Subject: Transfer robot for our 3750 t press lines

Hello,

We install stamping lines built round a four-point 3750 t press and sell about twelve a year. For each line we need a three-axis servo transfer robot that carries sheet parts from die to die. It comes with guarded enclosures at both ends of the press and a destacker that feeds in the blanks.

The press is fixed. Its bed is 7000 x 2600 mm. The uprights measure 10,750 mm over their outer faces, 8200 mm between them and 5800 mm deep, with a side window 4100 mm wide at each end. The press maker will tap the uprights where you ask, but no more than 7 t may hang on either end. The crane that brings the blanks passes at 5 m. The press's stairs start from the top of the left enclosure, 4 m up, so the roof there must carry people at 1.5 kN/m².

The first die set has six stations 1150 mm apart; later sets step up to 1600 mm. The upper dies are 1800 mm wide. Parts lie 1400 mm above the floor and must rise 300 mm. The payload is 340 kg on each side of the dies. We run 12 strokes a minute, two shifts a day. The first blank is 1000 x 880 mm. The destacker must also take 1400 x 1800 mm, and replace an empty stack within a minute.

Dies leave on a bolster through the front. The next set, with its grippers, has to be made ready outside while the press runs. If power or air fails, no raised part of the machine may come down.

The hall has 400 V three-phase, air at 6 bar, and oil mist. The works cost should stay under 900,000 euros a line, press excluded. Your works cuts, saws and welds plate and section. Its mills can't take long weldments, and there is no money for press tools or moulds.

Regards

# The design

**Five seconds a stroke**

Twelve strokes a minute leave 5 s for close, lift, advance, lower, open and return. I plan on 1.0 s each to close, advance and open, 1.2 s to return, and 0.5 s each to lift and lower. That is 5.2 s, so the moves have to overlap slightly.

To grip an 880 blank, a bar stands 750 from the middle of the press. To clear the 1800 wide upper dies it opens to 1450. The clamp move is thus 700.

A bar spanning the press with its fingers comes to about 1.16 t, an estimate. With payload it is 1.5 t.

**Where the machine can stand**

| Choice | Taken | Rejected, and why |
|---|---|---|
| Support | a housing hung in each side window | Floor columns take the ground where conveyors run in |
| Reach across the dies | two bars, each in three sections | A one-piece bar is 15.1 m long and can't leave through an 8.2 m opening |
| Drive | rack and pinion | A 50 mm ball screw 2 m long whirls near 1700 rpm; at 40 lead the feed's 2.3 m/s needs 3450 rpm. Linear motors cost more |
| Weight of the lift | motor plus air cylinder | The motor alone can hold it, but would carry 14.2 kN all day |

The housing's box is 4060 long in the 4100 window. Its underside is 2470 above the floor, and two posts reach down from each housing to bars at 1200.

**Three axes, ten motors**

The equivalent moving mass, rotors included, is about 2.7 t for each clamp drive and 2.4 t for each feed drive. Acceleration is 4 × distance / time²: 2.8 m/s² for the clamp and 4.6 m/s² for an advance of 1150.

| Axis | Travel | Needed: continuous / peak | Given: rated / peak |
|---|---|---|---|
| Clamp, 4 | 1050 | 4.8 / 7.6 kN | 5.4 / 16 kN |
| Lift, 4 | 400 up, 40 down | without air: 15.4 kN held, at most 17.5 kN root mean square | 22.5 / 40.5 kN |
| Feed, 2 | 1800 | 6.2 / 11 kN | 7.0 / 21 kN |

The given force is motor torque × ratio × 0.9 / pinion radius. For the feed that is 70 N m × 7 × 0.9 / 62.5 mm, or about 7 kN. The lift is held to 1.8 times its rated torque, which its reducer bears.

Each axis runs on size 45 profile rails. At full feed force the bar and payload push 1.5 t × 8.8 m/s² = 13 kN, 1.65 m below the middle of the housing. That is up to 22 kN m, to and fro, on each ear of the right housing's face plate. Eight M24 bolts an ear, on levels ±120 and ±225, are sized for 23 kN m, which puts 20 kN on the worst bolt. They stand 60 and 120 from the end of the box, so the ear's bending arm stays short. The fatigue of its weld to the box has to be worked out.

**Nothing may come down**

The balance cylinder pulls π/4 × (160² − 40²) × 0.52 MPa = 9.8 kN. It depends on air, so it can't be the safeguard. Four spring-closed brakes grip the rails of each post. They hold 4 × 7.5 = 30 kN against an estimated worst load of 15.4 kN with the bar at the end of its feed. The destacker's pick head stays up on check valves.

**A bar that leaves with its dies**

The centre section is 7920 long. Over its coupling studs it measures 8160, which leaves 20 a side between the uprights. To uncouple, the end bars draw back 150, past the 120 long studs. The feed drive does this on the right, and a small cylinder with a rail clamp on the left. The centre bars then ride out on posts on the bolster, while a second pair waits outside with the next dies. The parking pins stand 30 off the middle, so a bar seats only with its fingers toward the dies.

The centre box is 350 × 250 with a 5 wall. At 200 wide, like the end bars, it would have less than a third of the sideways stiffness (29 against 105 million mm⁴), and the clamp stroke shakes it sideways.

Each joint has two 30 mm pins, one in a slotted bush so that it only sets the angle, and a self-locking 100 kN ball lock.

Fourteen fingers share the 340 kg. At 1.75 g that is 420 N each. An 8 mm steel shovel loaded 95 from its holder sees 420 × 95 / 811 mm³ = 49 MPa. Its aluminium arm sees more, 420 × 378 / 1783 mm³ = 89 MPa at the bar's holder; its fatigue life there is still to be calculated.

**Making it without a long mill**

| Pieces | Material | Process, and what it asks |
|---|---|---|
| Housings, carriages, posts, heads | S355 plate 10 to 25, post tube 200 × 200 × 16 | Laser, saw, weld, grind, jig drill. Seats are sunk 0.5, with no shoulders; rails are set to a straightedge. Whether your works can grind seats up to 1945 long, and the end bars' strips of 3110, is still to be asked |
| Bars | S355 box | Saw, weld, drill; end-bar rails lie on strips ground together |
| Coupling plates; studs and pins | S355; 42CrMo4 | Cut and bored in one set-up; turned, hardened, ground |
| Stops, motor mounts | C45 | Saw or laser, then mill; small enough for the machine |
| Tooling rails, hatch ledges | aluminium 6063-T6 | Extruded, sawn |
| Finger holders, arms | aluminium 6061-T6 | Sawn; the holders are milled |
| Shovels | S235, 8 mm | Laser, one bend |
| Frames, ladders | S235 section | Saw, weld |
| Panels, doors | DC01, 2 mm | Laser; only the doors are folded |
| Roofs | S355, 4 mm | Laser |
| Panes | polycarbonate | Routed |

At twelve lines a year, castings or pressed panels would never repay their tooling.

Rails, racks, pinions, gearmotors, cylinders, brakes, absorbers, energy chains, belts, carts and mesh panels are bought.

**Feeding blanks**

Six suction cups lift a blank to magnetic belts 130 above the stack, and a probe detects double sheets. Centring guides set themselves from 880 to 1800 wide. Two carts share one track: the fanning magnets draw back in 2.5 s, the empty cart leaves in 16 s and the full one arrives in 16 s.

**Cables that follow three moves**

Motor cables pass from a junction box through the clamp chain, and those of the feed motors on through the lift chain. Both chains bend at 210, which is 7.5 times the 28 mm cable. A third chain, at 130, takes the sensor bus and the lock's air to the bar. Inductive plugs pass signals across the bar joints without contacts. A pump on each housing greases blocks and racks.

**Order of assembly and service**

1. Fit rails, racks and stops to the housings; bolt these to the uprights and level them.
2. Hang each carriage with its post and lift drive, then fit the clamp drive. The play in a mount's bolts sets the mesh; ream and dowel.
3. Fit the balance cylinders. For each bar, slide in the right end bar, fit its feed drive, couple the centre bar, then slide in the left end bar.
4. Fit fingers, cables and hoses, then enclosures, destacker and fences.

Hatches and screwed panels give access. From outside, the guard doors unlock only at standstill.

**Check against the brief**

| Target | Verdict |
|---|---|
| Fit to the press | Met: box 4060 in 4100; centre bar 8160 in 8200, only 20 a side |
| 7 t on an end | To be weighed; estimate 2.3 + 2 × (0.52 + 0.70 + 0.58 + 0.17) = 6.2 t, and about 6.5 t with both bars at the end of the feed |
| Under the 5 m crane | Met at the destacker: 4.43 m over the beacons. The ladder to its roof must go, as a railing up there would reach 4.2 + 1.1 = 5.3 m. The left roof's railing will reach 4.0 + 1.1 = 5.1 m, so the crane must keep off that end, which you have yet to confirm |
| Roof 1.5 kN/m² | Strength met: about 150 MPa in the narrow edge beam by the uprights, but it sags about 45. The roof has no railing yet: it must get one, 1.1 m high with knee rail and toe board. It adds an estimated 0.2 kN/m to the edge beam's 1.2, which makes the sag 45 × 1.4 / 1.2 = 53. That beam must be deeper, with 2.5 times the stiffness, to sag about 21; 1/200 of its span, 28, is the limit. The 4 mm sheets span 1125 between beams and sag 5 × 0.0018 × 1125⁴ / (384 × 210,000 × 5.33) = 34, where 1/200 is 6: they need ribs, for seven times the stiffness |
| Step 1600, rise 300 | Travels met: 1800 and 400. The tooling rails are drilled for a step of 1150; another step needs its own rails |
| 340 kg a side, 12 strokes a minute | Drive forces suffice at a step of 1150; timing, bar sway and joint opening to be tested. Missed at 1600: the feed would need 8.6 kN continuous against 7.0, so 12 × √(7.0 / 8.6) = 10.8 strokes. Twelve need 8.6 × 62.5 / (7 × 0.9) = 85 N m: the feed motors must get fans like the lifts', for 95 N m continuous with the same rotors and peak force, and drives to match; their maker has to confirm it. A top speed of 3.0 m/s is enough, at 3.0 / (1.0 − 1.6 / 3.0) = 6.4 m/s² |
| Blanks to 1400 × 1800 | Partly met: guides open to 1800, magnets draw back for 1400. But the widest blank overhangs the 440 infeed belt by 680 a side, where a 1 mm sheet would droop about 117: the belt needs side supports |
| Stack change in a minute | Met: about 37 s, with the magnets back in place |
| Next set made ready outside | Partly met: a second pair of centre bars with finger holders; its fingers and sensor leads must come with the next dies |
| Nothing comes down | Brakes hold 1.9 times the load; to be tested, as is the hold of the carts' lift tables. A blank on the cups can fall back on its stack if vacuum fails: a reservoir with a check valve must hold it until someone outside the guards has let the head down with a hand valve, which the head must get too. The reservoir's size has to be worked out from the leakage. The belts' magnets must hold a blank without power |
| 400 V, 6 bar | 400 V met. Air not shown, with little to spare: the lift brakes need 5.5 bar to open, so hoses and valves may lose only 0.5. If their calculated loss is higher, the brakes need a booster |
| Two shifts, oil mist | Wipers and central greasing; life to be tested. Glazing rubbers and grommets are EPDM, which swells in oil: they must be nitrile |
| 900,000 euros | Not costed, which must be done before release; served by bought drives, welded section and flat panels |

The long, stiff bars cost acceleration. At full payload the feed reaches 0.9 g and the clamp 0.6 g, so there is little room for a faster line. The reject belt doesn't end over its pallet, so double blanks have to be carried across. The pallet must move under the belt's end, where the short second conveyor has to make way for it, so that nobody handles these heavy, sharp sheets; its new place has to be laid out.

I haven't drawn these changes into the model that follows. Railing, edge beam, roof ribs, the destacker's ladder, vacuum reservoir and hand valve, the infeed belt's supports, nitrile rubbers, pallet, and the feed motors' fans and drives hold up its release.

design.py (build123d, millimetres) builds the pieces and their assembly, and ends with product, the parts list, where each made piece names the folder of its shop programs. Part 1 of 6:

FILE: design.py
"""Three-axis servo transfer for a 3750 t four-point press, with its enclosures and destacker.

The press, its bolsters and its dies come from the press maker; the transfer is bolted to its uprights.
x runs along the bed (parts flow toward -x), y across it, z up from the floor, 0 in the middle of the bed.
"""

from collections import defaultdict
from functools import cache
from itertools import accumulate
from math import acos, atan, cos, degrees, pi, radians, sin, tan

from build123d import *


# ---- Press
BED_L, BED_W, BED_Z = 7000, 2600, 600
OPENING_X, UPRIGHT_X = 4100, 5375
WINDOW_Y, UPRIGHT_Y = 2050, 2900  # side window between the uprights
GALLERY_Z, PARAPET_Z, CROWN_Z = 6560, 8640, 10330
GALLERY_X, GALLERY_Y, PARAPET_PITCH = (-6720, 7140), 3900, 1005
TANK_X, TANK_Z, TANK_D, TANK_L = 6130, 10960, 1780, 5000
TIE_X, TIE_Y = 4600, 2400
BOLSTER_Y, APRON_Y, APRON_Z, BOLSTER_X, BAY = -6180, 1970, 460, 3680, 1020
STATIONS, PITCH = 6, 1150
PASS_Z = 1400  # the level at which a part lies on the belts and on the dies
BLANK, NEXT_BLANK = (1000, 880), (1400, 1800)  # the blank of the dies in the press
CROWN_Y, CRANK_X, CRANK_Z, TERMINAL_PLACE = 2300, 2700, 8800, (4700, 3900)

BAR_Y, BAR_Z, OPEN_Y = 1150, 1200, 1750
CLOSED_Y, PARK_DROP, LIFT, FEED = 700, 40, 400, 1800

# ---- Plate and screws
HEAVY, MEDIUM, LIGHT, SHEET = 25, 20, 10, 2
# The seats of rails, blocks, racks and drives are sunk by STOCK once their weldment is stress-relieved and straightened.
# They are ground, as no mill here has the travel, and the rails are set to a straightedge in place of a shoulder
STOCK, SEAT_RIM = 0.5, 5
CLEAR = {5: 5.5, 6: 6.6, 8: 9, 10: 11, 12: 13.5, 16: 17.5, 20: 22, 24: 26}
COARSE = {5: 0.8, 6: 1, 8: 1.25, 10: 1.5, 12: 1.75, 16: 2, 20: 2.5, 24: 3}
PANEL_HOLE, DOWEL_D, DOWEL_L, BUTTON_HEAD = 7, 8, 40, {5: 9.5, 6: 10.5}
CAP_HEAD, SUNK_HEAD = {6: 10, 8: 13, 10: 16, 12: 18, 16: 24}, {16: 33.6, 20: 40.3}
EDGE_BREAK = 0.3  # on the cut edges of sheets and plates that are too large to tumble, and on sawn ends that a hand meets

# ---- Size 45 profile rails with narrow blocks
RAIL_W, RAIL_H, RAIL_PITCH, RAIL_GRIP = 45, 38, 105, 21
BLOCK_L, BLOCK_W, BLOCK_H, BLOCK_HOLES = 140, 86, 70, 60
CLAMP_RAIL, LIFT_RAIL, FEED_RAIL = (RAIL_W + n * RAIL_PITCH for n in (18, 12, 29))
BLOCK_BODY, BRAKE_L = 98, 210
PLATE_OVER = BLOCK_H + HEAVY - 2 * STOCK  # from a rack's seat to the seat of its drive

# ---- End stops: a hydraulic absorber takes a runaway at full speed, and rails and racks reach to the end of its stroke
# Clamp: 3.0 kJ on one of 3.4 kJ. Lift: 2.8 kJ on one of 3.4 kJ. Feed: 10.7 kJ, with payload and rotor, on two of 6.8 kJ.
OVERRUN, SHORT_STROKE, LONG_STROKE = 10, 50, 100
BUFFER_D, BUFFER_PITCH, BUFFER_Z, BUFFER_COLLAR, BUFFER_NOSE, BUFFER_TAIL = 64, 2, 75, 76, 20, 90
SWITCH_D, SWITCH_PITCH, SWITCH_L, SENSOR_L, SWITCH_GAP, SWITCH_IN, SWITCH_ASIDE = 12, 1, 75, 55, 2, 20, 25
STOP_W, STOP_WALL, STOP_H, CAM_H, STOP_ROWS, STOP_GAUGE, STOP_PLAY = 90, 50, 125, 35, (-70, -25), 56, 0.2
CLAMP_STOP_Z, LIFT_STOP_Y, LIFT_SWITCH_Y = 190, 125, 162

# ---- Racks, pinions and gearmotors
# Output shafts DIN 5480 W40 x 2 x 18 and W55 x 2 x 26, with centre threads to DIN 332
SMALL_OUTPUT = dict(shaft=40, splines=18, end_screw=16, disc=50, pilot=130, circle=165, screw=10, case=142)
LARGE_OUTPUT = dict(shaft=55, splines=26, end_screw=20, disc=63, pilot=160, circle=215, screw=12, case=182)
SMALL = dict(SMALL_OUTPUT, module=4, teeth=21, width=40, motor=190, length=640, fan=0, mount=260, bolts=220, passage=110)
LARGE = dict(LARGE_OUTPUT, module=5, teeth=25, width=50, motor=264, length=860, fan=0, mount=340, bolts=300, passage=150)
LIFTING = dict(LARGE_OUTPUT, module=4, teeth=24, width=40, motor=190, length=880, fan=90, mount=260, bolts=220, passage=120)
CLAMP_TEETH, LIFT_TEETH, FEED_TEETH = 104, 48, 136
BACKLASH, JOURNAL_L, PINION_L, PINION_GAP, RACK_HOLE_PITCH = 0.2, 46, 64, 4, 8
SPLINE_MODULE, SPLINE_ANGLE, SPLINE_PLAY, DISC_T, DISC_PLAY = 2, 30, 0.02, 12, 1
SPLINE_L = PINION_L - DISC_T - DISC_PLAY  # the shaft ends short of the disc, which thus draws the pinion against the journal
END_SCREW_L, END_THREAD_L = {16: 40, 20: 50}, {16: 36, 20: 42}
MOUNT_GRIP, CARRIER_Z = 7, 90
RATIO = {"Clamp": 8, "Lift": 12, "Feed": 7}

# ---- End housing; x from the uprights' outer face
HOUSING_Z, HOUSING_H, HOUSING_L = 2850, 800, 4800
BOX_L, BOX_H, BOX_D = 4060, 760, 500
RIB_Y = sorted(s * y for s in (-1, 1) for y in (620, (BOX_L - HEAVY) / 2))
EAR_BOLTS = [(s * y, z) for s in (-1, 1) for y in (2090, 2150) for z in (-225, -120, 120, 225)]  # close to the box's ends, as the feed's thrust bends the ears at every stroke
SHACKLE_D, SHACKLE_HOLES = 36, [(-2320, 330), (2320, 330)]
CLAMP_GAUGE, CLAMP_SPAN = 600, 500
CLAMP_MID = (CLOSED_Y + OPEN_Y) / 2
HOUSING_TOP = HOUSING_Z + BOX_H / 2

# ---- Clamp carriage and lift post; y from the bar
CARRIAGE_X = HEAVY + BLOCK_H - 2 * STOCK
CARRIAGE_W, CARRIAGE_Z = 900, (2100, 3250)
CLAMP_DRIVE_Y, LIFT_DRIVE_Z = -310, 2250
LIFT_GAUGE, LIFT_BLOCK_Z, LIFT_BRAKE_Z = 260, (2500, 3100), (2650, 2868)
LIFT_RAIL_Z = (sum(LIFT_BLOCK_Z) - LIFT + PARK_DROP) / 2
LIFT_RACK_Z = LIFT_DRIVE_Z - (LIFT - PARK_DROP) / 2
POST_X = CARRIAGE_X + HEAVY + BLOCK_H - 2 * STOCK
POST_W, POST_TUBE, POST_WALL, POST_TOP = 340, 200, 16, 3420
CYLINDER_X, CYLINDER_Y = 270, 310
BALANCE = dict(bore=160, side=180, length=780, cover=60, piston=60, holes=140, screw=16, boss=65, rod=40, thread=20)
SHELF_Z, SHELF_W, ROD_END_Z, LUG_W = 2750, 240, 2200, 70
COUPLER_D, COUPLER_L, COUPLER_NECK, COUPLER_FLATS, COUPLER_STUD, COUPLER_THREAD = 60, 80, 20, 32, 30, 40
LUG_Z = ROD_END_Z - COUPLER_L

# ---- Bars
BAR_W, BAR_H = 200, 250
BAR_WALL = 5
CENTRE_BAR_W, RAIL_PAD_L, PARK_PAD_W = 350, 250, 290  # the centre bar is wider, against sway in the clamp stroke, and its pads reach near its webs
COUPLING_X, COUPLING_T = 3960, 30 - STOCK
BAR_END_X = 7540
BAR_TOP = BAR_Z + BAR_H / 2
STRIP_W, STRIP_T, FEED_GAUGE = 50, MEDIUM - STOCK, 144
HEAD_Z = BAR_TOP + STRIP_T + BLOCK_H - STOCK
FEED_BLOCK_X, FEED_DRIVE_X, FEED_RACK_Y = (-35, 865), 615, 120  # from the uprights' outer face
FEED_MID = sum(FEED_BLOCK_X) / 2
HEAD_L, GUSSET_H = 1320, (200, 520)
RAIL_CLAMP_X, RAIL_CLAMP_H, RELEASE, RELEASE_X, RELEASE_Z = 530, 66, 150, 780, 55
DRIVER_W, DRIVER_REACH, HEAD_VALVE = 80, 65, (600, 105)
STRIP_L = FEED_RAIL + 20
STUD_D, STUD_L, STUD_Z, STUD_THREAD, STUD_PITCH, STUD_PLAY = 60, 120, 28, 36, 2, 0.16
STUD_SHANK, GROOVE_Z, GROOVE_R, GROOVE_DEPTH, FLATS, FLATS_L = 29, 77, 8, 5, 46, 22
PILOT_D, PILOT_L, RELIEF_D, RELIEF_L = 40, 7, 32, 4
PIN_D, PIN_L, PIN_SHANK, PIN_Y, PIN_Z = 30, 45, 20, 62, -72
BUSH_D, BUSH_L, LOCK_D, LOCK_FLANGE, LOCK_RECESS, LOCK_PLAY = 42, 25, 100, 140, 14, 0.6
LOCK_L, LOCK_HOLES = 260, [(60 * cos(radians(a)), 60 * sin(radians(a))) for a in range(0, 360, 45)]
PLUG_D, PLUG_Z, PLUG_FLANGE, PLUG_RECESS, PLUG_HOLES = 35, -84, 65, 10, 50
VENT_D, VENTS = 9, [(-75, 100), (75, 100), (-78, -22), (78, -22)]
TOOL_RAIL_W, TOOL_RAIL_H, TOOL_RAIL_L, TOOL_RAIL_WALL, TOOL_RAIL_THREAD, TOOL_RAIL_HOLE = 102, 51, 3900, 5, 22, 10
TOOL_RAIL_Z = BAR_H / 2 + LIGHT
FINGER_SPAN = 800  # the two fingers of a station take the part near its corners
FINGERS = [(x + hand * FINGER_SPAN / 2, hand) for x in range(-STATIONS * PITCH // 2, STATIONS * PITCH // 2 + 1, PITCH) for hand in (-1, 1)]
FINGER_X = [x for x, _ in FINGERS if x > 0]
TOOL_RAIL_SCREWS = [60 + k * PITCH / 2 for k in range(STATIONS + 1)]
RECEIVER_L, RECEIVER_W, RECEIVER_H, RECEIVER_HOLES, SLIT = 76, 50, 42, 54, 2
ARM_D, ARM_WALL, ARM_L, ARM_REACH, ARM_PLAY = 31.75, 3, 345, 283, 0.1
SHOVEL_T, SHOVEL_FLAT, SHOVEL_LIP, SHOVEL_ANGLE, SENSOR_Y, SENSOR_SUNK = 8, 120, 45, 15, 75, 0.5
GAUGE_D, GAUGE_H, GAUGE_PLAY, WING_W = 25, 40, 1, 60
GAUGE_X = (BLANK[0] - FINGER_SPAN + GAUGE_D) / 2 + GAUGE_PLAY
WING_REACH = GAUGE_X + 20
PARK_X, PARK_W, PARK_FOOT, PARK_BOLTS, PARK_PIN_D, PARK_PIN_L = 3400, 200, 320, 264, 30, 30
PARK_PAD, PARK_ASIDE = 12, 30  # the pins stand toward the dies, so that a bar parks only with its fingers inward
PARK_TOP = BAR_Z - BAR_H / 2 - PARK_PAD - PARK_DROP
PARK_LOCK = 140  # a parked bar is locked to its posts by screws, not by powered locks

# ---- Energy chains and what stands on the housing
CHAIN_W, CHAIN_H, CHAIN_RUN, CHAIN_PITCH, CHAIN_FLOOR = 166, 56, 400, 80, 8
CHAIN_R, FEED_CHAIN_R = 210, 130  # 7.5 times the thickest cable at least
CHAIN_TOP, FEED_CHAIN_TOP = (CHAIN_FLOOR + CHAIN_H + 2 * radius for radius in (CHAIN_R, FEED_CHAIN_R))
CHAIN_LEAD, CHAIN_TAIL, CHAIN_PAD, CHAIN_HOLES = 80, 220, 30, 70
FEED_CHAIN_RUN, FEED_CHAIN_LEAD = 600, 280  # the run on the hanger shortens by half the feed's travel and overrun
CLAMP_CHAIN_X, LIFT_CHAIN_Z, FEED_CHAIN_X = -150, 2460, 500
ARM_T, ARM_W, ARM_R = 8, 120, 12
TANK_PLACE, TANK_FEET, LUBE_PLACE, JUNCTION_Y, UNIT_HOLES = (-355, 0), 1600, (-360, -1150), 1780, 220
VALVE_PLACE, EARTH_PLACE, SENSOR_BOX = (-360, 1150), (-320, -1850), (-310, 3075)
DIVIDER_HOLES, CARRIAGE_DIVIDER, HEAD_DIVIDER, NOZZLE_D, NOZZLE_HEAD = 90, (300, 3060), (-150, -110), 10, 14
SOCKETS = [(x, y) for y in (14, -14) for x in (-60, -20, 20, 60)]

# ---- Enclosures
FRAME, FRAME_WALL, FOOT_L, ROOF_T, ROOF_BEAM_H = 80, 5, 260, 4, 160
EDGE_BEAM_W, EDGE_BEAM_H = 50, 100
WALL_Y = UPRIGHT_Y - SHEET
ROW_Z, SEAM, EDGE, SKIRT = 2000, 12, 20, 30
LEFT_H, RIGHT_H, RAISED_H = 4000, 4150, 4180
ROOF_W, DOOR_BAY = 1205, 1055
LEFT_L, RIGHT_L = 4 * ROOF_W, 3 * ROOF_W
LEFT_WINDOW_W, LEFT_UPPER_W = 1160, 930
LADDER_PANEL_W = LEFT_L - DOOR_BAY - 2 * LEFT_WINDOW_W
LEFT_HATCH_W = LEFT_L - 4 * LEFT_UPPER_W
RIGHT_WINDOW_W = (RIGHT_L - DOOR_BAY) / 2
CROSS_L = 2 * (WALL_Y - FRAME)
END_W = CROSS_L / 5
WINDOW, DOOR_WINDOW, WINDOW_R, WINDOW_Z, RIM, PANE_T = (800, 800), (500, 800), 150, 1380, 12, 4
SERVICE_OPENING = (-200, 530, 340, 470, 15)
EXIT_OPENING, EXIT_W = (0, 1450, 2100, 500, 20), 2300
EXIT_SIDE_W = (CROSS_L - EXIT_W) / 2
HATCH, HATCH_Z, HATCH_LAP, PULL_Z, PULL_L = (720, 900), 3150, 30, -200, 130
LEDGE_L, LEDGE_H, LEDGE_T, LEDGE_HOLES = 600, 25, 3, 500
DOOR_GAP, DOOR_DEPTH, HINGE_OUT, HINGE_Z, LEAF_W, LEAF_T = 5, 30, 12, (300, 1700), 36, 6
LATCH_Z, LATCH_IN, LATCH_H, LATCH_HOLES, LATCH_SQUARE = 900, 60, 60, 110, 8
LOCK_SPAN, TONGUE_Z, TONGUE_IN, TONGUE_HOLES, LEAD_HOLE = 200, 1090, 18, 60, 10
LOCK_LEAD, LOCK_ESCAPE, INSIDE_HUB = -40, 40, 20

# ---- Destacker
RAISED_X, RAISED_Y, RAISED_W, FILLER_W = UPRIGHT_X + RIGHT_L + 4, 2300, 1020, 575
RAISED_L = FILLER_W + 6 * RAISED_W
RAISED_CROSS_L, RAISED_ROOF_W = 2 * (RAISED_Y - FRAME), RAISED_L / 5
BEAM_Z, BEAM_H, BEAM_W, BEAM_WALL = ROW_Z + FRAME / 2, 300, 160, 6
BEAM_TOP = BEAM_Z + BEAM_H
LEG_X = (10550, 14700)
SCREEN_L = LEG_X[0] - BEAM_W / 2 - RAISED_X
CLOSING_W = SCREEN_L - RIGHT_WINDOW_W + 2 * EDGE
STACK_X, CART_Y, CART_TOP, STACK_TOP = 11800, -4000, 1150, 1430
HEAD_BEAMS, BELT_Y, BELT_W, BELT_Z, BELT_BOLTS = (9600, STACK_X - 360, STACK_X + 360, 14200), 180, 160, 1560, 1000
PICK, CUP_PLATE_Z, CUP_PLATE_T, PICK_VALVE = 150, 1980, 15, (280, 200)
PICKER = dict(bore=63, side=75, length=PICK + 121, cover=45, piston=30, holes=56.5, screw=8, boss=45, rod=20, thread=10)
GUIDE_Y, GUIDE_D, GUIDE_L, GUIDE_FLANGE, GUIDE_GRIP, GUIDE_HOLES, GUIDE_THREAD, GUIDE_CORE = 420, 40, 151, 13, 4.5, 55, 30, 38
CUPS = [(x, y) for x in (-190, 190) for y in (-360, 0, 360)]
CONVEYOR_X, CONVEYOR_L, CONVEYOR_W = (STATIONS + 1) * PITCH / 2 - BLANK[0] / 2, 6800, 440
NOSE_OUT, NOSE_L, NOSE_W, NOSE_H, NOSE_TRAVEL = 775, 1500, 360, 80, 650
TRACK_GAUGE, TRACK_H, BEARER_H, PROBE_X = 1200, 20, 60, 90
TABLE_RAM, WELL_Z = (1200, 1600), 500
FANNER_X, FANNER_Z, FANNER_TRAVEL, CENTRING_X = 12760, 1460, 250, 8720
CENTRING_BACK, CENTRING_TRAVEL, CENTRING_Z, RAM_X, RAM_W = BLANK[1] / 2 + 130, (NEXT_BLANK[1] - BLANK[1]) / 2, PASS_Z + 10, 100, 50
REJECT_BELT_PLACE, REJECT_BELT_L = (13950, 900), 5380
BEACON_PLACE, BEACON_HOLES, STRIP_LAMP, LAMP_L, LAMP_HOLES = (570, -2120), 160, (9610, 2065), 1100, 1130
SERVICE_PLACE = (UPRIGHT_X + RIGHT_WINDOW_W / 2 + SERVICE_OPENING[0], FOOT_L + 10 - UPRIGHT_Y)
SERVICE_W, SERVICE_Z, SERVICE_GAP = 420, (240, 820), 3  # the air unit's case, behind the opening
CABINET_X, CONSOLE_PLACE, REJECT_PLACE, PALLET_PLACE = 15200, (9450, -5330), (14050, -6240), (13500, -3500)
CART_STATION, BAY_CURTAINS, EXIT_CURTAIN = (15480, -4230), [(10740, -2480), (14940, -2420)], (-10300, 1120)
INNER_STOPS, OUTER_STOPS = [(-7700, -2500), (6650, -2500)], [(-10450, 1500), (4700, 3300), (10150, 5230)]

# ---- Ladders and fence
RUNGS, LADDER_W, STILE, STILE_WALL, RUNG_D, RUNG_PITCH, STAND_OFF = 14, 620, 50, 3, 25, 280, 230
LEFT_LADDER_X, RIGHT_LADDER_X = -9770, 9400
HOOP_Z, HOOP_PITCH, HOOP_REACH, HOOP_R, FLAT_W, FLAT_T = 2250, 550, 720, 150, 50, 6
GATE_Z, GATE_H, GATE_OPEN, STAY_FOOT, STAY_R, STAY_RISE = 1300, 1000, 120, 45, 15, 15
HASP_Z, CATCH_Z, CATCH_HOLES = -80, -30, 30
FENCE_H, FENCE_START, MESH_Z, MESH_TABS = 2000, (10440, -2530), (175, 1950), (400, 1750)
FILLER_REACH, FILLER_T = 215, 4
MESH = {"Wide mesh": 1350, "Middle mesh": 1130, "Narrow mesh": 950, "Short mesh": 500}
FENCE_RUN = [("Wide mesh", 0, -1), ("Wide mesh", 0, -1), ("Wide mesh", 1, 0), ("Middle mesh", 1, 0), ("Middle mesh", 0, -1), ("Wide mesh", 1, 0), ("Wide mesh", 1, 0),
             ("Narrow mesh", 0, 1), ("Short mesh", 0, 1), ("Short mesh", 0, 1), ("Short mesh", -1, 0), ("Narrow mesh", 0, 1), ("Narrow mesh", 0, 1)]
REAR_FENCE_START = (15840, -670)
REAR_FENCE_RUN = [("Short mesh", 0, 1), *(("Wide mesh", *way) for way in ((0, 1), (-1, 0), (0, 1), (-1, 0), (0, -1)) for _ in range(2))]  # a loading bay for the second cart
FROM_INSIDE, REAR_FROM_INSIDE = (4, 10), (5,)  # these panels lie on the posts' other face, so that no two meet in a corner
GUARD_Z, GUARD_TABS = (1540, 2020), (1620, 1940)
LIGHT_POST, LIGHT_POST_H = (4280, -9350), 1260


# ======== Features that many pieces share

X, Y, Z = Vector(1, 0, 0), Vector(0, 1, 0), Vector(0, 0, 1)
BASE = (Align.CENTER, Align.CENTER, Align.MIN)
CUT = Mode.SUBTRACT


def on(origin, x=X, z=Z):
    """The place at origin whose own x and z point along x and z."""
    return Plane(origin, x, z).location


def square(side, x=0, y=0):
    return [(x + i * side / 2, y + j * side / 2) for i in (-1, 1) for j in (-1, 1)]


def row(count, pitch, middle=0):
    return [middle + (k - (count - 1) / 2) * pitch for k in range(count)]


def block(x, y, z, mode=Mode.ADD):
    """A box between two x, two y and two z."""
    with Locations((sum(x) / 2, sum(y) / 2, sum(z) / 2)):
        Box(*(abs(b - a) for a, b in (x, y, z)), mode=mode)


def rounds(d, starts, way, length, mode=Mode.ADD):
    """Cylinders that run from each start along way."""
    with Locations(*(Plane(start, z_dir=way) for start in starts)):
        Cylinder(d / 2, length, align=BASE, mode=mode)


def drill(d, points, z, depth=None):
    """Holes down from the height z, to the piece's underside unless a depth is given."""
    rounds(d, [(x, y, z) for x, y in points], -Z, depth or z, CUT)


def slot(d, points, z, turn=0):
    """Slots for screws that lie far apart, from the height z down to z = 0."""
    with BuildSketch() as slots:
        with Locations(*points):
            SlotCenterToCenter(8, d, turn)
    extrude(slots.sketch, amount=z, dir=Z, mode=CUT)


def ease(part, d, axis=Axis.Z):
    """A lead-in on the last mouth, along that axis, of each hole of that diameter."""
    chamfer(part.edges().filter_by(GeomType.CIRCLE).filter_by(lambda edge: edge.is_closed and abs(2 * edge.radius - d) < 0.001).group_by(axis)[-1], 0.5)


def seat(at, length, width, up):
    """The ground seat under a part of that length along x; up is 1 on a plate's top and -1 on its underside."""
    return row(2, length + 2 * SEAT_RIM, at[0]), row(2, width + 2 * SEAT_RIM, at[1]), up


def plate(outline, thickness, holes=(), windows=(), seats=(), edge_break=0):
    """A flat piece on z = 0. outline: (width, height) or corners; holes: (d, points); windows: (x, y, width, height, radius); seats: as seat() gives them;
    edge_break: a chamfer round the outline and the windows, on both faces."""
    with BuildPart() as part:
        with BuildSketch():
            if isinstance(outline, list):
                with BuildLine():
                    Polyline(outline, close=True)
                make_face()
            else:
                Rectangle(*outline)
            for x, y, width, height, radius in windows:
                with Locations((x, y)):
                    RectangleRounded(width, height, radius, mode=CUT)
        extrude(amount=thickness, dir=Z)
        if edge_break:
            chamfer(part.edges().filter_by(Plane.XY), edge_break)
        for x, y, up in seats:
            block(x, y, (thickness - STOCK, thickness) if up > 0 else (0, STOCK), CUT)
        for d, points in holes:
            drill(d, points, thickness)
    return part.part


def tube(length, width, height, wall, holes=(), edge_break=0):
    """Box section along x from 0, with corners of twice the wall. holes: (d, points on a face, the way in), through one wall; edge_break: a chamfer round both ends."""
    with BuildPart() as part:
        with BuildSketch(Plane.YZ):
            RectangleRounded(width, height, 2 * wall)
            RectangleRounded(width - 2 * wall, height - 2 * wall, wall, mode=CUT)
        extrude(amount=length)
        if edge_break:
            chamfer(part.edges().filter_by(Plane.YZ), edge_break)
        for d, points, way in holes:
            rounds(d, points, way, wall, CUT)
    return part.part


def flat_bar(length, width, thickness, holes=()):
    """Flat bar along x about its middle, on z = 0."""
    return plate((length, width), thickness, holes)


def turned(profile):
    """A round piece about z from its half section of (radius, z)."""
    with BuildPart() as part:
        with BuildSketch(Plane.XZ):
            with BuildLine():
                Polyline(profile, close=True)
            make_face()
        revolve(axis=Axis.Z)
    return part.part


def folded(legs, thickness, radius, width, holes=(), edge_break=0):
    """A strip of that width along y, lying on z = 0 from x = 0 to legs[1] and folded up at x = 0 by legs[0], and at the far end by legs[2] if given.
    The sizes are outside ones; holes: (d, points, the way in); edge_break: a chamfer along both sides and on the tips of the legs."""
    first, base, *last = legs
    far = base if last else base + 2 * (radius + thickness)
    high = max([first, *last]) + 2 * (radius + thickness)
    with BuildPart() as part:
        with BuildSketch(Plane.XZ):
            with Locations((far / 2, high / 2)):
                RectangleRounded(far, high, radius + thickness)
                RectangleRounded(far - 2 * thickness, high - 2 * thickness, radius, mode=CUT)
            Rectangle(base, first, align=Align.MIN, mode=Mode.INTERSECT)
        extrude(amount=width / 2, both=True)
        if edge_break:
            across = part.edges().filter_by(Axis.Y)
            tips = [*across.group_by(Axis.Z)[-1], *([] if last else across.group_by(Axis.X)[-1])]
            chamfer([*part.edges().filter_by(Plane.XZ), *tips], edge_break)
        for d, points, way in holes:
            rounds(d, points, way, thickness, CUT)
    return part.part


def tapped(d, points, way, depth, pitch=None):
    return [{"male": False, "d": d, "pitch": pitch or COARSE[d], "from": list(p), "to": list(Vector(p) + way * depth)} for p in points]


def threaded(d, start, end, pitch=None):
    return [{"male": True, "d": d, "pitch": pitch or COARSE[d], "from": [0, 0, start], "to": [0, 0, end]}]


def rail_holes(length, middle=0):
    return row((length - RAIL_W) // RAIL_PITCH + 1, RAIL_PITCH, middle)


def toe_length(stroke):
    """A stop's toe trips the overrun switch halfway between the end of the travel and the absorber."""
    return stroke + BUFFER_NOSE + OVERRUN / 2 + SWITCH_IN


def stop_holes(ends, middle, line, gauge=STOP_GAUGE):
    """(along, across) of the screws of two stops, or with no gauge of their dowels. ends: how far the edges of the moving plate reach, from the middle of the rail."""
    return [(middle + end + s * (OVERRUN + SHORT_STROKE + BUFFER_NOSE + x), y) for s, end in zip((-1, 1), ends) for x in STOP_ROWS for y in row(1 + bool(gauge), gauge, line)]


STOP_SCREWS, STOP_DOWELS = [(x, y) for x in STOP_ROWS for y in row(2, STOP_GAUGE)], [(x, 0) for x in STOP_ROWS]
CLAMP_ENDS, FEED_ENDS = row(2, OPEN_Y - CLOSED_Y + CARRIAGE_W), row(2, FEED + HEAD_L)
LIFT_ENDS = (CARRIAGE_Z[0] - LIFT - LIFT_RAIL_Z, CARRIAGE_Z[1] + PARK_DROP - LIFT_RAIL_Z)


def rack_holes(size, teeth, middle=0):
    return row(teeth // (2 * RACK_HOLE_PITCH) * 2, RACK_HOLE_PITCH * pi * size["module"], middle)


def mount_dowels(size, x=0, y=0):
    far, near = size["bolts"] / 2, -size["bolts"] / 4
    return [(x + far, y + near), (x + near, y + far)]


def rack_line(size):
    """From a rack's back to its row of screws."""
    return 3.5 * size["module"]


def pinion_line(size):
    """From a rack's back to the axis of its pinion."""
    return size["width"] - size["module"] + size["module"] * size["teeth"] / 2


def rack_length(size, teeth):
    return round(teeth * pi * size["module"])


def pitch_radius(size):
    return size["module"] * size["teeth"] / 2


def nozzle_offset(size):
    """How far along the rack a grease nozzle stands from the pinion."""
    return size["mount"] / 2 + 25


# ======== Standard parts

@cache
def make_cap_screw(d, length):
    with BuildPart() as screw:
        Cylinder(CAP_HEAD[d] / 2, d, align=BASE)
        rounds(d, [(0, 0, 0)], -Z, length)
    return screw.part


@cache
def make_button_screw(d, length):
    r, h = BUTTON_HEAD[d] / 2, 0.55 * d
    return turned([(0, -length), (d / 2, -length), (d / 2, 0), (r, 0), (r, 0.3 * h), (0.4 * r, h), (0, h)])


@cache
def make_bolt(d, length):
    with BuildPart() as bolt:
        with BuildSketch():
            RegularPolygon(0.75 * d, 6, major_radius=False)
        extrude(amount=0.625 * d)
        rounds(d, [(0, 0, 0)], -Z, length)
    return bolt.part


@cache
def make_end_screw(d):
    """ISO 10642; the top of its head is z = 0."""
    r, length = SUNK_HEAD[d] / 2, END_SCREW_L[d]
    with BuildPart() as screw:
        add(turned([(0, 0), (r, 0), (d / 2, d / 2 - r), (d / 2, 1.5 - length), (d / 2 - 1.5, -length), (0, -length)]))
        with BuildSketch():
            RegularPolygon(d / 4 + 1, 6, major_radius=False)
        extrude(amount=-0.3 * d, mode=CUT)
    return screw.part


@cache
def make_dowel():
    r = DOWEL_D / 2 + 0.006
    return turned([(0, 0), (r - 0.4, 0), (r, 1.5), (r, DOWEL_L - 1.5), (r - 0.4, DOWEL_L), (0, DOWEL_L)])


@cache
def make_switch_nut():
    with BuildPart() as nut:
        with BuildSketch():
            RegularPolygon(0.75 * SWITCH_D, 6, major_radius=False)
            Circle(SWITCH_D / 2, mode=CUT)
        extrude(amount=6)
    return nut.part


@cache
def make_grommet(hole):
    """Its groove takes the wall from z = 0 down."""
    r, t = hole / 2, BAR_WALL
    return turned([(r - 2, 2), (r + 2, 2), (r + 2, 0), (r, 0), (r, -t), (r + min(1, hole / 20), -t), (r - 0.8, -t - 2.5), (r - 2, -t - 2.5)])


def rail_section(play=0):
    half = [(RAIL_W / 2, 0), (RAIL_W / 2, 12), (RAIL_W / 2 - 6, 18), (RAIL_W / 2 - 6, 24), (RAIL_W / 2, 30), (RAIL_W / 2, RAIL_H)]
    half = [(y + play, z + play * (z == RAIL_H)) for y, z in half]
    with BuildSketch(Plane.YZ) as section:
        with BuildLine():
            Polyline(half + [(-y, z) for y, z in reversed(half)], close=True)
        make_face()
    return section.sketch


@cache
def make_rail(length):
    holes = [(x, 0) for x in rail_holes(length)]
    with BuildPart() as rail:
        extrude(rail_section(), amount=length / 2, both=True)
        drill(14, holes, RAIL_H)
        drill(20, holes, RAIL_H, RAIL_H - RAIL_GRIP)
    return rail.part


@cache
def make_rail_block():
    """Steel body between two end caps with wipers; it lies as it does on a rail at z = 0."""
    with BuildPart() as runner:
        block(row(2, BLOCK_BODY), row(2, BLOCK_W), (9.5, BLOCK_H))
        block((-BLOCK_L / 2, BLOCK_L / 2), (2 - BLOCK_W / 2, BLOCK_W / 2 - 2), (9.5, BLOCK_H - 4))
        extrude(rail_section(0.05), amount=BLOCK_L, both=True, mode=CUT)
        drill(10, square(BLOCK_HOLES), BLOCK_H, 17)
    return runner.part


def rail_clamp(height):
    with BuildPart() as clamp:
        block(row(2, BLOCK_BODY), row(2, BLOCK_W), (9.5, height))
        extrude(rail_section(0.2), amount=BLOCK_L, both=True, mode=CUT)
        drill(10, square(BLOCK_HOLES), height, 17)
    return clamp.part


@cache
def make_rail_clamp():
    """Air closes it on the rail of a left end bar, which its cylinder then draws off the stud, holds, and pushes on again."""
    return rail_clamp(RAIL_CLAMP_H)


@cache
def make_lift_brake():
    """Springs close it on the rail when the air goes; the four of a post hold it with its load, without motor brake or balance air."""
    jaws = rail_clamp(BLOCK_H)
    with BuildPart() as brake:
        block((BLOCK_BODY / 2, BRAKE_L - BLOCK_BODY / 2), row(2, BLOCK_W), (9.5, 50))
        extrude(rail_section(0.2), amount=BRAKE_L, both=True, mode=CUT)
        add(jaws)
    return brake.part


def rack(size, teeth):
    """Along x about its middle, where a dowel takes its thrust; a gap at each end, the teeth toward +y, its seat on z = 0."""
    m, height = size["module"], size["width"]
    pitch, slope = pi * m, tan(radians(20))
    tip, root = pitch / 4 - m * slope, pitch / 4 + 1.25 * m * slope
    floor, end = height - 2.25 * m, teeth * pitch / 2
    edge = [p for x in row(teeth, pitch) for p in ((x - root, floor), (x - tip, height), (x + tip, height), (x + root, floor))]
    holes = [(x, rack_line(size)) for x in rack_holes(size, teeth)]
    with BuildPart() as bar:
        with BuildSketch():
            with BuildLine():
                Polyline((-end, 0), (-end, floor), *edge, (end, floor), (end, 0), close=True)
            make_face()
        extrude(amount=height, dir=Z)
        drill(CLEAR[10], holes, height)
        drill(17, holes, height, height - HEAVY)
        drill(DOWEL_D, [(0, rack_line(size))], height)
    return bar.part


def spline_section(size, hub=False):
    """DIN 5480, centred on its flanks: the shaft, or the room in the hub."""
    m = SPLINE_MODULE
    middle, tip = size["shaft"] / 2 - 0.55 * m, size["shaft"] / 2 - 0.1 * m * (not hub)
    half = lambda at: pi * m / 4 - (at - middle) * tan(radians(SPLINE_ANGLE)) + SPLINE_PLAY * hub
    tooth = [Vector(at, side * half(at)) for at, side in ((tip - m, -1), (tip, -1), (tip, 1), (tip - m, 1))]
    with BuildSketch() as section:
        with BuildLine():
            Polyline([p.rotate(Axis.Z, 360 * k / size["splines"]) for k in range(size["splines"]) for p in tooth], close=True)
        make_face()
    return section.sketch


def pinion(size):
    """Involute spur pinion, a tooth toward -y, with a splined hub and a recess for its end disc."""
    m, teeth, bore = size["module"], size["teeth"], size["shaft"] / 2
    r = m * teeth / 2
    base, involute = r * cos(radians(20)), lambda angle: tan(angle) - angle
    half = lambda at: (pi * m / 2 - BACKLASH) / (2 * r) + involute(radians(20)) - involute(acos(min(base / at, 1)))
    radii = [r - 1.25 * m, base, (base + r) / 2, r, r + m / 2, r + m]
    flank = [(at, -half(at)) for at in radii] + [(at, half(at)) for at in reversed(radii)]
    turns = [2 * pi * k / teeth - pi / 2 for k in range(teeth)]
    with BuildPart() as gear:
        with BuildSketch():
            with BuildLine():
                Polyline([(at * cos(turn + a), at * sin(turn + a)) for turn in turns for at, a in flank], close=True)
            make_face()
        extrude(amount=size["width"], dir=Z)
        Cylinder(hub_radius(size), PINION_L, align=BASE)
        extrude(spline_section(size, hub=True), amount=PINION_L, dir=Z, mode=CUT)
        drill(size["disc"] + DISC_PLAY, [(0, 0)], DISC_T)
        with Locations((0, 0, PINION_L - 2 * SPLINE_MODULE)):
            Cone(bore + 1 - 2 * SPLINE_MODULE, bore + 1, 2 * SPLINE_MODULE, align=BASE, mode=CUT)
    return gear.part


def hub_radius(size):
    return size["shaft"] / 2 + 15


def end_disc(size):
    """Lies flush in the pinion's face, z = 0, and is countersunk for the screw in the shaft's end."""
    r, hole, head = size["disc"] / 2, CLEAR[size["end_screw"]] / 2, SUNK_HEAD[size["end_screw"]] / 2
    return turned([(head, 0), (r, 0), (r, DISC_T - 0.5), (r - 0.5, DISC_T), (hole, DISC_T), (hole, head - hole)])


def output_shaft(size):
    """The reducer's output; the pinion slides onto its spline and stands against the shoulder of its journal. The flange face is z = 0."""
    r, end, lead = size["shaft"] / 2 + 1, -JOURNAL_L - SPLINE_L, 2 * SPLINE_MODULE
    lead_in = turned([(r - lead, end), (r, end), (r, end + lead)])
    with BuildPart() as shaft:
        extrude(spline_section(size), amount=-end, dir=-Z)
        add(lead_in, mode=CUT)
        rounds(size["shaft"] + 20, [(0, 0, CARRIER_Z)], -Z, CARRIER_Z + JOURNAL_L)
        rounds(size["end_screw"], [(0, 0, end)], Z, END_THREAD_L[size["end_screw"]], CUT)
    return shaft.part


def end_thread(size):
    return tapped(size["end_screw"], [(0, 0, -JOURNAL_L - SPLINE_L)], Z, END_THREAD_L[size["end_screw"]])


def flange_holes(size):
    return square(size["circle"] * cos(pi / 4))


def reducer_length(size):
    return round(1.4 * size["case"])


def reducer(size):
    """Planetary reducer: pilot and output flange, ring gear, motor adapter."""
    top = reducer_length(size)
    with BuildPart() as case:
        with BuildSketch():
            RectangleRounded(size["case"], size["case"], 10)
        extrude(amount=30)
        rounds(size["pilot"] - 0.04, [(0, 0, -12)], Z, 12)
        chamfer(case.edges().sort_by(Axis.Z)[0], 1)
        Cylinder(size["case"] / 2 - 2, top, align=BASE)
        with BuildSketch(Plane.XY.offset(top - 40)):
            RectangleRounded(size["motor"], size["motor"], 16)
        extrude(amount=40)
        drill(size["shaft"] + 20.1, [(0, 0)], CARRIER_Z + 0.05, CARRIER_Z + 13)
        drill(0.8 * size["shaft"] + 0.1, [(0, 0)], top)
        drill(size["screw"], flange_holes(size), 26)
    return case.part


def motor_plug(size):
    """The mouth of the motor's socket, which looks along +x."""
    return Vector(size["motor"] / 2 + 45, 0, size["length"] - 100)


def rotor_shape(size, play=0):
    """Sun gear end, shaft, magnet drum, brake disc and encoder stub."""
    shaft, drum, start, end = 0.4 * size["shaft"] + play, 0.28 * size["motor"] + 20 * play, reducer_length(size), size["length"]
    steps = [(shaft, start + 60 - play), (drum, end - 190 + play), (shaft, end - 110 - play), (drum, end - 98 + play), (6 + play, end - 20 + play)]
    levels = [CARRIER_Z + 0.1, *(z for _, z in steps)]
    return turned([(0, levels[0]), *((r, z) for (r, top), low in zip(steps, levels) for z in (low, top)), (0, levels[-1])])


def motor(size):
    """Servo motor: flange, ribbed stator, brake and encoder covers, one socket for the hybrid cable.
    Where it has a fan, that draws air through the slots in the end of a cowl and blows it along the stator and out at the flange."""
    side, start, end = size["motor"], reducer_length(size), size["length"]
    plug, room = motor_plug(size), rotor_shape(size, 0.05)
    with BuildPart() as case:
        with BuildSketch(Plane.XY.offset(start)):
            RectangleRounded(side, side, 16)
        extrude(amount=20)
        with BuildSketch(Plane.XY.offset(start + 20)) as stator:
            Rectangle(side - 6, side - 6)
            chamfer(stator.vertices(), side / 6)
            with PolarLocations(side / 2 - 3, 4):
                with GridLocations(0, side / 8, 1, 4):
                    Rectangle(12, side / 20, mode=CUT)
        extrude(amount=end - start - 170)
        with BuildSketch(Plane.XY.offset(end - 150)) as brake:
            Rectangle(side - 6, side - 6)
            chamfer(brake.vertices(), side / 6)
        extrude(amount=100)
        rounds(0.6 * side, [(0, 0, end - 50)], Z, 50)
        if size["fan"]:
            back = end + size["fan"]
            with BuildSketch(Plane.XY.offset(back)):
                RectangleRounded(side, side, 16)
                RectangleRounded(side - 8, side - 8, 12, mode=CUT)
            extrude(amount=start + 120 - back)
            with BuildSketch(Plane.XY.offset(back)):
                RectangleRounded(side, side, 16)
                with PolarLocations(0.32 * side, 18):
                    SlotOverall(0.24 * side, 8, mode=CUT)
            extrude(amount=-4)
            rounds(0.35 * side, [(0, 0, back)], -Z, size["fan"] - 30)
        block((0, side / 2 + 10), (-28, 28), row(2, 56, plug.Z))
        rounds(42, [plug], -X, 40)
        with Locations(*((x, y, start + 20) for x, y in square(side - 36))):
            Cylinder(9, 12, align=BASE)
        add(room, mode=CUT)
    return case.part


@cache
def make_buffer(stroke):
    """Hydraulic absorber, M64 x 2: its collar bears on z = 0, and its plunger stands out along +z."""
    r, collar, top = BUFFER_D / 2, BUFFER_COLLAR / 2, stroke + BUFFER_NOSE
    return turned([(0, -stroke - BUFFER_TAIL), (r, -stroke - BUFFER_TAIL), (r, 0), (collar, 0), (collar, 8), (12, 8), (12, top - 12), (25, top - 12), (25, top), (0, top)])


@cache
def make_buffer_nut():
    return turned([(BUFFER_D / 2, 0), (BUFFER_COLLAR / 2, 0), (BUFFER_COLLAR / 2, 10), (BUFFER_D / 2, 10)])


@cache
def make_proximity_switch(length):
    """M12 x 1 barrel with its face at z = 0 and an M12 plug behind."""
    return turned([(0, 0), (SWITCH_D / 2, 0), (SWITCH_D / 2, length - 10), (5, length - 10), (5, length), (0, length)])


@cache
def make_grease_nozzle(rack_height):
    """Screwed through a moving plate, it lays grease into the teeth of the rack, 3 under its tip."""
    r, tip = NOZZLE_D / 2, rack_height + 3 - PLATE_OVER - STOCK
    return turned([(0, tip), (3, tip), (3, -MEDIUM), (r, -MEDIUM), (r, 0), (8, 0), (8, NOZZLE_HEAD), (0, NOZZLE_HEAD)])


@cache
def make_grease_divider():
    with BuildPart() as divider:
        block(row(2, DIVIDER_HOLES + 20), row(2, 40), (0, 8))
        block(row(2, DIVIDER_HOLES - 20), row(2, 40), (0, 28))
        drill(PANEL_HOLE, [(x, 0) for x in row(2, DIVIDER_HOLES)], 8)
    return divider.part


@cache
def make_gauge_pin():
    """Stands on a shovel beside the part's edge; its cone leads the part in."""
    r = GAUGE_D / 2
    return turned([(0, 16), (4, 16), (4, 0), (r, 0), (r, 18), (r - 8, GAUGE_H), (0, GAUGE_H)])


def cylinder_ports(size):
    """The mouths of the rod-side and the piston-side port, which look along +x."""
    return [(size["side"] / 2 + 25, 0, z) for z in row(2, size["length"] - size["cover"], size["length"] / 2)]


def air_cylinder(size):
    """ISO 15552, its rod toward -z; it stands on its front cover."""
    side, length, cover, screw = size["side"], size["length"], size["cover"], size["screw"]
    with BuildPart() as cylinder:
        for z in (0, length - cover):
            with BuildSketch(Plane.XY.offset(z)):
                RectangleRounded(side, side, screw)
            extrude(amount=cover)
        Cylinder(size["bore"] / 2 + 3.5, length, align=BASE)
        rounds(screw, [(x, y, cover) for x, y in square(size["holes"])], Z, length - 2 * cover)
        rounds(size["boss"] - 0.1, [(0, 0, 0)], -Z, size["boss"] - 20)
        rounds(cover / 2, cylinder_ports(size), -X, 25)
        drill(size["bore"], [(0, 0)], length - cover, length - 2 * cover)
        drill(size["rod"] + 0.1, [(0, 0)], cover, cover + size["boss"])
        drill(screw, square(size["holes"]), 2 * screw + 2)
    return cylinder.part


def piston_rod(size, length):
    """z = 0 at the tapped end; the piston begins at that length."""
    t, r, piston, top = size["thread"] / 2, size["rod"] / 2, size["bore"] / 2 - 0.05, length + size["piston"]
    return turned([(0, 40), (t, 40), (t, 0), (r, 0), (r, length), (piston, length), (piston, top), (0, top)])


@cache
def make_balance_cylinder():
    return air_cylinder(BALANCE)


@cache
def make_balance_rod():
    return piston_rod(BALANCE, SHELF_Z - ROD_END_Z + BALANCE["cover"] + PARK_DROP + OVERRUN + SHORT_STROKE + 20)


@cache
def make_rod_coupler():
    """Stands on the rod lug, z = 0. Its stud floats and tilts in the case, so that the lift rails put no side load on the balance rod."""
    with BuildPart() as coupler:
        with BuildSketch():
            RegularPolygon(COUPLER_FLATS / 2, 6, major_radius=False)
        extrude(amount=COUPLER_L)
        Cylinder(COUPLER_D / 2, COUPLER_L - COUPLER_NECK, align=BASE)
        rounds(BALANCE["thread"], [(0, 0, COUPLER_L)], Z, COUPLER_STUD)
        drill(BALANCE["thread"], [(0, 0)], COUPLER_THREAD)
    return coupler.part


@cache
def make_bush():
    """Hardened headless bush, DIN 179."""
    return turned([(PIN_D / 2 + 0.02, 0), (BUSH_D / 2 - 0.5, 0), (BUSH_D / 2, 1), (BUSH_D / 2, BUSH_L), (PIN_D / 2 + 1, BUSH_L), (PIN_D / 2 + 0.02, BUSH_L - 1)])


@cache
def make_slotted_bush():
    """Its bore is drawn out toward the round bush, so that the second pin only clocks the coupling."""
    with BuildPart() as bush:
        add(make_bush())
        with BuildSketch():
            SlotCenterToCenter(2, PIN_D + 0.04)
        extrude(amount=BUSH_L, mode=CUT)
    return bush.part


@cache
def make_ball_lock():
    """Ball lock with a self-locking wedge; z = 0 is the face of the coupling, the body lies behind it, and is set on a master stud within its play.
    Its 100 kN keep the faces shut to 8 kN m of hogging and 2.7 kN m of sagging."""
    with BuildPart() as lock:
        rounds(LOCK_FLANGE - LOCK_PLAY, [(0, 0, -LOCK_RECESS)], Z, LOCK_RECESS - 0.5)
        rounds(LOCK_D - LOCK_PLAY, [(0, 0, -LOCK_RECESS)], -Z, LOCK_L)
        drill(STUD_D, [(0, 0)], 0, STUD_L + 2)
        drill(CLEAR[8], LOCK_HOLES, 0, LOCK_RECESS)
        drill(14, LOCK_HOLES, 0, LOCK_RECESS - 5)
    return lock.part


@cache
def make_bar_plug():
    """One half of the inductive coupler, which has no contacts to clock; its flange lies just under the face of the coupling, z = 0."""
    holes = [(x, 0) for x in row(2, PLUG_HOLES)]
    with BuildPart() as plug:
        rounds(PLUG_FLANGE - 1, [(0, 0, -PLUG_RECESS)], Z, PLUG_RECESS - 0.5)
        rounds(PLUG_D - 1, [(0, 0, -PLUG_RECESS)], -Z, 45)
        drill(CLEAR[5] + 0.5, holes, 0, PLUG_RECESS)
        drill(11, holes, 0, PLUG_RECESS - 4)
    return plug.part


def chain_holes(travel):
    return [(20, y) for y in row(2, CHAIN_HOLES)] + [(CHAIN_LEAD + travel + CHAIN_TAIL - 20, 0)]


@cache
def make_chain_run(travel):
    """The run of an energy chain that lies still, along x from its fixed end."""
    length, half = CHAIN_LEAD + travel + CHAIN_TAIL, CHAIN_W / 2 + 2
    with BuildPart() as run:
        block((0, length), (-half - 6, half + 6), (0, CHAIN_H + CHAIN_FLOOR))
        block((0, length), (-half, half), (4, CHAIN_H + CHAIN_FLOOR), CUT)
        with Locations(*((x, 0, CHAIN_H - 20) for x in row(int(length // CHAIN_PITCH) - 1, CHAIN_PITCH, length / 2))):
            Box(10, 2 * CHAIN_W, 30, align=BASE, mode=CUT)
        drill(PANEL_HOLE, chain_holes(travel)[:2], 4)
        slot(PANEL_HOLE, chain_holes(travel)[2:], 4)
    return run.part


@cache
def make_chain_bow(radius, length):
    """The moving run from its end bracket at x = 0, and the bow."""
    top = CHAIN_FLOOR + CHAIN_H + 2 * radius
    axis, outer, inner = (length - CHAIN_PAD, top - radius - CHAIN_H / 2), radius + CHAIN_H / 2, radius - CHAIN_H / 2
    count, straight = round(pi * radius / CHAIN_PITCH), length // CHAIN_PITCH - 1
    links = [Pos(x, 0, axis[1] + radius) for x in row(straight, CHAIN_PITCH, axis[0] - straight * CHAIN_PITCH / 2)]
    links += [Pos(axis[0], 0, axis[1]) * Rot(0, turn, 0) * Pos(0, 0, radius) for turn in row(count, 180 / count, 90)]
    with BuildPart() as bow:
        with BuildSketch(Plane.XZ):
            with Locations(axis):
                Circle(outer)
                Circle(inner, mode=CUT)
                Rectangle(outer, 2 * outer, align=(Align.MAX, Align.CENTER), mode=CUT)
            with Locations((CHAIN_PAD, top - CHAIN_H)):
                Rectangle(axis[0] - CHAIN_PAD, CHAIN_H, align=Align.MIN)
        extrude(amount=CHAIN_W / 2, both=True)
        block((0, axis[0] + outer), row(2, CHAIN_W - 16), (0, top), CUT)
        with Locations(*(link * Pos(0, 0, s * (CHAIN_H / 2 - 4)) for link in links for s in (-1, 1))):
            Box(24, CHAIN_W - 8, 5)
        with Locations(*(link * Pos(CHAIN_PITCH / 2 - 6, 0, CHAIN_H / 2) for link in links[:-1])):
            Box(8, CHAIN_W, 50, mode=CUT)
        block((-CHAIN_PAD, CHAIN_PAD + 30), row(2, CHAIN_W), (top - 4, top))
        drill(PANEL_HOLE, [(0, y) for y in row(2, CHAIN_HOLES)], top, 4)
    return bow.part


@cache
def make_air_tank():
    """60 litres, lying along y on two saddles, its outlet and its dump valve on top."""
    r, half = 115, 750
    with BuildPart() as tank:
        rounds(2 * r, [(0, -half, r + 60)], Y, 2 * half)
        fillet(tank.edges().filter_by(GeomType.CIRCLE), 80)
        for y in row(2, 900):
            block((-50, 50), row(2, 8, y), (0, 110))
        block((-50, 50), row(2, TANK_FEET + 60), (0, 8))
        rounds(36, [(0, 0, 2 * r + 50)], Z, 50)
        block(row(2, 50), row(2, 70, -600), (2 * r + 50, 2 * r + 110))
        slot(CLEAR[8], [(0, y) for y in row(2, TANK_FEET)], 8, 90)
    return tank.part


def footed_box(width, depth, height, hole=CLEAR[8]):
    """A case on a foot with two holes, along x."""
    block(row(2, UNIT_HOLES + 30), row(2, depth), (0, 8))
    block(row(2, width), row(2, depth), (0, height))
    drill(hole, [(x, 0) for x in row(2, UNIT_HOLES)], 8)

@cache
def make_junction_box():
    with BuildPart() as box:
        footed_box(180, 200, 220)
        block(row(2, 160), (-130, -100), (90, 170))
    return box.part


@cache
def make_grease_pump():
    with BuildPart() as pump:
        footed_box(170, 170, 130)
        Cylinder(75, 380, align=BASE)
    return pump.part


@cache
def make_sensor_box():
    with BuildPart() as box:
        footed_box(180, 56, 30, PANEL_HOLE)
        rounds(16, [(x, y, 30) for x, y in SOCKETS], Z, 12)
    return box.part


@cache
def make_valve_terminal():
    with BuildPart() as terminal:
        footed_box(170, 120, 60)
        with Locations(*((x, 0, 60) for x in row(4, 40))):
            Box(32, 110, 30, align=BASE)
    return terminal.part


@cache
def make_crank_encoder():
    """Stands over the rear end of the press's crankshaft, which turns it"""
    with BuildPart() as encoder:
        footed_box(150, 150, 60)
        Cylinder(45, 170, align=BASE)
    return encoder.part


# ======== End housing: a welded box behind a face plate whose ears are bolted to the uprights

def clamp_rack_place(side):
    """Middle of a clamp rack's back, on the face plate."""
    return side * CLAMP_MID + CLAMP_DRIVE_Y, -pinion_line(SMALL)


HOUSING_SEATS = [seat((s * CLAMP_MID, z), CLAMP_RAIL, RAIL_W, 1) for s in (-1, 1) for z in row(2, CLAMP_GAUGE)]
HOUSING_SEATS += [seat((y, z + SMALL["width"] / 2), rack_length(SMALL, CLAMP_TEETH), SMALL["width"], 1) for y, z in map(clamp_rack_place, (-1, 1))]


@cache
def make_housing_face():
    rails = [(y, z) for s in (-1, 1) for y in rail_holes(CLAMP_RAIL, s * CLAMP_MID) for z in row(2, CLAMP_GAUGE)]
    stops, pins = ([p for s in (-1, 1) for p in stop_holes(CLAMP_ENDS, s * CLAMP_MID, CLAMP_STOP_Z, gauge)] for gauge in (STOP_GAUGE, 0))
    dowels = [(middle, z + rack_line(SMALL)) for middle, z in map(clamp_rack_place, (-1, 1))]
    racks = [(y, z) for middle, z in dowels for y in rack_holes(SMALL, CLAMP_TEETH, middle)]
    return plate((HOUSING_L, HOUSING_H), HEAVY, [(12, rails + stops), (10, racks), (DOWEL_D, dowels + pins), (CLEAR[24], EAR_BOLTS), (SHACKLE_D, SHACKLE_HOLES)], seats=HOUSING_SEATS, edge_break=EDGE_BREAK)


@cache
def make_housing_floor():
    return plate((BOX_L, BOX_D - MEDIUM), MEDIUM, edge_break=EDGE_BREAK)


def clamp_chain_place(side):
    """The fixed end of a clamp chain, on the housing; its bow points to the middle."""
    return on((CLAMP_CHAIN_X, side * (OPEN_Y - CHAIN_RUN + CHAIN_PAD + CHAIN_LEAD), HOUSING_TOP), -Y * side, Z)


DECK_UNITS = [(TANK_PLACE[0], y) for y in row(2, TANK_FEET, TANK_PLACE[1])] + [(x, y) for x, middle in (LUBE_PLACE, VALVE_PLACE) for y in row(2, UNIT_HOLES, middle)]
DECK_UNITS += [(x, s * JUNCTION_Y) for s in (-1, 1) for x in row(2, UNIT_HOLES, CLAMP_CHAIN_X)]


@cache
def make_housing_deck():
    chains = [(clamp_chain_place(s) * Pos(x, y, 0)).position for s in (-1, 1) for x, y in chain_holes(OPEN_Y - CLOSED_Y)]
    local = lambda x, y: (y, (MEDIUM - BOX_D) / 2 - x)
    return plate((BOX_L, BOX_D - MEDIUM), MEDIUM, [(5, [local(p.X, p.Y) for p in chains]), (8, [local(*p) for p in (*DECK_UNITS, EARTH_PLACE)])], edge_break=EDGE_BREAK)


@cache
def make_housing_rib():
    """The outer two shut the box's ends and back the ears; they are welded right through to the face plate."""
    return plate((BOX_D - MEDIUM, BOX_H - 2 * MEDIUM), HEAVY, edge_break=EDGE_BREAK)


@cache
def make_housing_back():
    return plate((BOX_L, BOX_H - MEDIUM), MEDIUM, windows=[(y, 0, 600, 400, 100) for y in row(3, 1260)], edge_break=EDGE_BREAK)


def stop(stroke):
    """On z = 0. The absorber in the wall, at x = 0, meets the edge of the moving plate; the toe passes under the plate and trips its overrun switch.
    Two dowels take the absorber's 80 kN, and four screws its moment."""
    with BuildPart() as part:
        block((-toe_length(stroke), 0), row(2, STOP_W), (0, CAM_H))
        block((0, STOP_WALL), row(2, STOP_W), (0, STOP_H))
        drill(CLEAR[12], STOP_SCREWS, CAM_H)
        drill(CAP_HEAD[12] + 2, STOP_SCREWS, CAM_H, CAM_H - RAIL_GRIP)
        drill(DOWEL_D, STOP_DOWELS, CAM_H)
        rounds(BUFFER_D + STOP_PLAY, [(0, 0, BUFFER_Z)], X, STOP_WALL, CUT)
        ease(part, BUFFER_D + STOP_PLAY, Axis.X)
    return part.part


@cache
def make_stop():
    return stop(SHORT_STROKE)


@cache
def make_feed_stop():
    return stop(LONG_STROKE)


@cache
def make_stop_pad():
    """Lies between the rail strips of an end bar, under a feed stop."""
    start, half = -toe_length(LONG_STROKE), STOP_W / 2
    return plate([(start, -half), (STOP_WALL, -half), (STOP_WALL, half), (start, half)], MEDIUM, [(12, STOP_SCREWS), (DOWEL_D, STOP_DOWELS)])


def fixture_holes(size):
    return [p for at in row(2, size["bolts"]) for p in ((at, 0), (0, at))]


def motor_mount(size):
    """Carries a gearmotor by its pilot; the play of its four bolts sets the mesh, and two dowels keep it."""
    with BuildPart() as mount:
        with BuildSketch():
            RectangleRounded(size["mount"], size["mount"], 12)
        extrude(amount=MEDIUM)
        drill(size["pilot"], [(0, 0)], MEDIUM)
        ease(mount, size["pilot"])
        drill(CLEAR[12], square(size["bolts"]), MEDIUM)
        drill(CLEAR[8], fixture_holes(size), MEDIUM)
        drill(DOWEL_D, mount_dowels(size), MEDIUM)
        drill(CLEAR[size["screw"]], flange_holes(size), MEDIUM)
        drill(CAP_HEAD[size["screw"]] + 2, flange_holes(size), MEDIUM - MOUNT_GRIP)
    return mount.part


@cache
def make_small_mount():
    return motor_mount(SMALL)


@cache
def make_large_mount():
    return motor_mount(LARGE)


@cache
def make_lift_mount():
    return motor_mount(LIFTING)


# ======== Clamp carriage

CLAMP_BLOCKS = [(y, z) for y in row(2, CLAMP_SPAN) for z in row(2, CLAMP_GAUGE, HOUSING_Z)]
LIFT_BLOCKS = [(y, z) for y in row(2, LIFT_GAUGE) for z in LIFT_BLOCK_Z]
CARRIAGE_DRIVES = [(SMALL, (CLAMP_DRIVE_Y, HOUSING_Z)), (LIFTING, (0, LIFT_DRIVE_Z))]
CLAMP_SWITCHES = [(y, HOUSING_Z + CLAMP_STOP_Z - SWITCH_ASIDE) for y in row(2, CARRIAGE_W - 2 * SWITCH_IN)]
LIFT_SWITCHES = [(LIFT_SWITCH_Y, z) for z in (CARRIAGE_Z[0] + SWITCH_IN, CARRIAGE_Z[1] - SWITCH_IN)]
LIFT_BRAKES = [(y, z) for y in row(2, LIFT_GAUGE) for z in LIFT_BRAKE_Z]
CLAMP_NOZZLE, LIFT_NOZZLE = (CLAMP_DRIVE_Y + nozzle_offset(SMALL), HOUSING_Z - pitch_radius(SMALL)), (-pitch_radius(LIFTING), LIFT_DRIVE_Z + nozzle_offset(LIFTING))
CARRIAGE_SEATS = [seat(at, BLOCK_BODY, BLOCK_W, -1) for at in CLAMP_BLOCKS] + [seat(at, BLOCK_W, BLOCK_BODY, 1) for at in LIFT_BLOCKS + LIFT_BRAKES]
CARRIAGE_SEATS += [seat(at, size["mount"], size["mount"], up) for (size, at), up in zip(CARRIAGE_DRIVES, (1, -1))]
LIFT_CHAIN_X, LIFT_CHAIN_Y = POST_X + HEAVY + POST_TUBE / 2, -POST_TUBE / 2 - CHAIN_TOP
LIFT_CHAIN_END = LIFT_CHAIN_Z + LIFT - CHAIN_RUN + CHAIN_PAD + CHAIN_LEAD
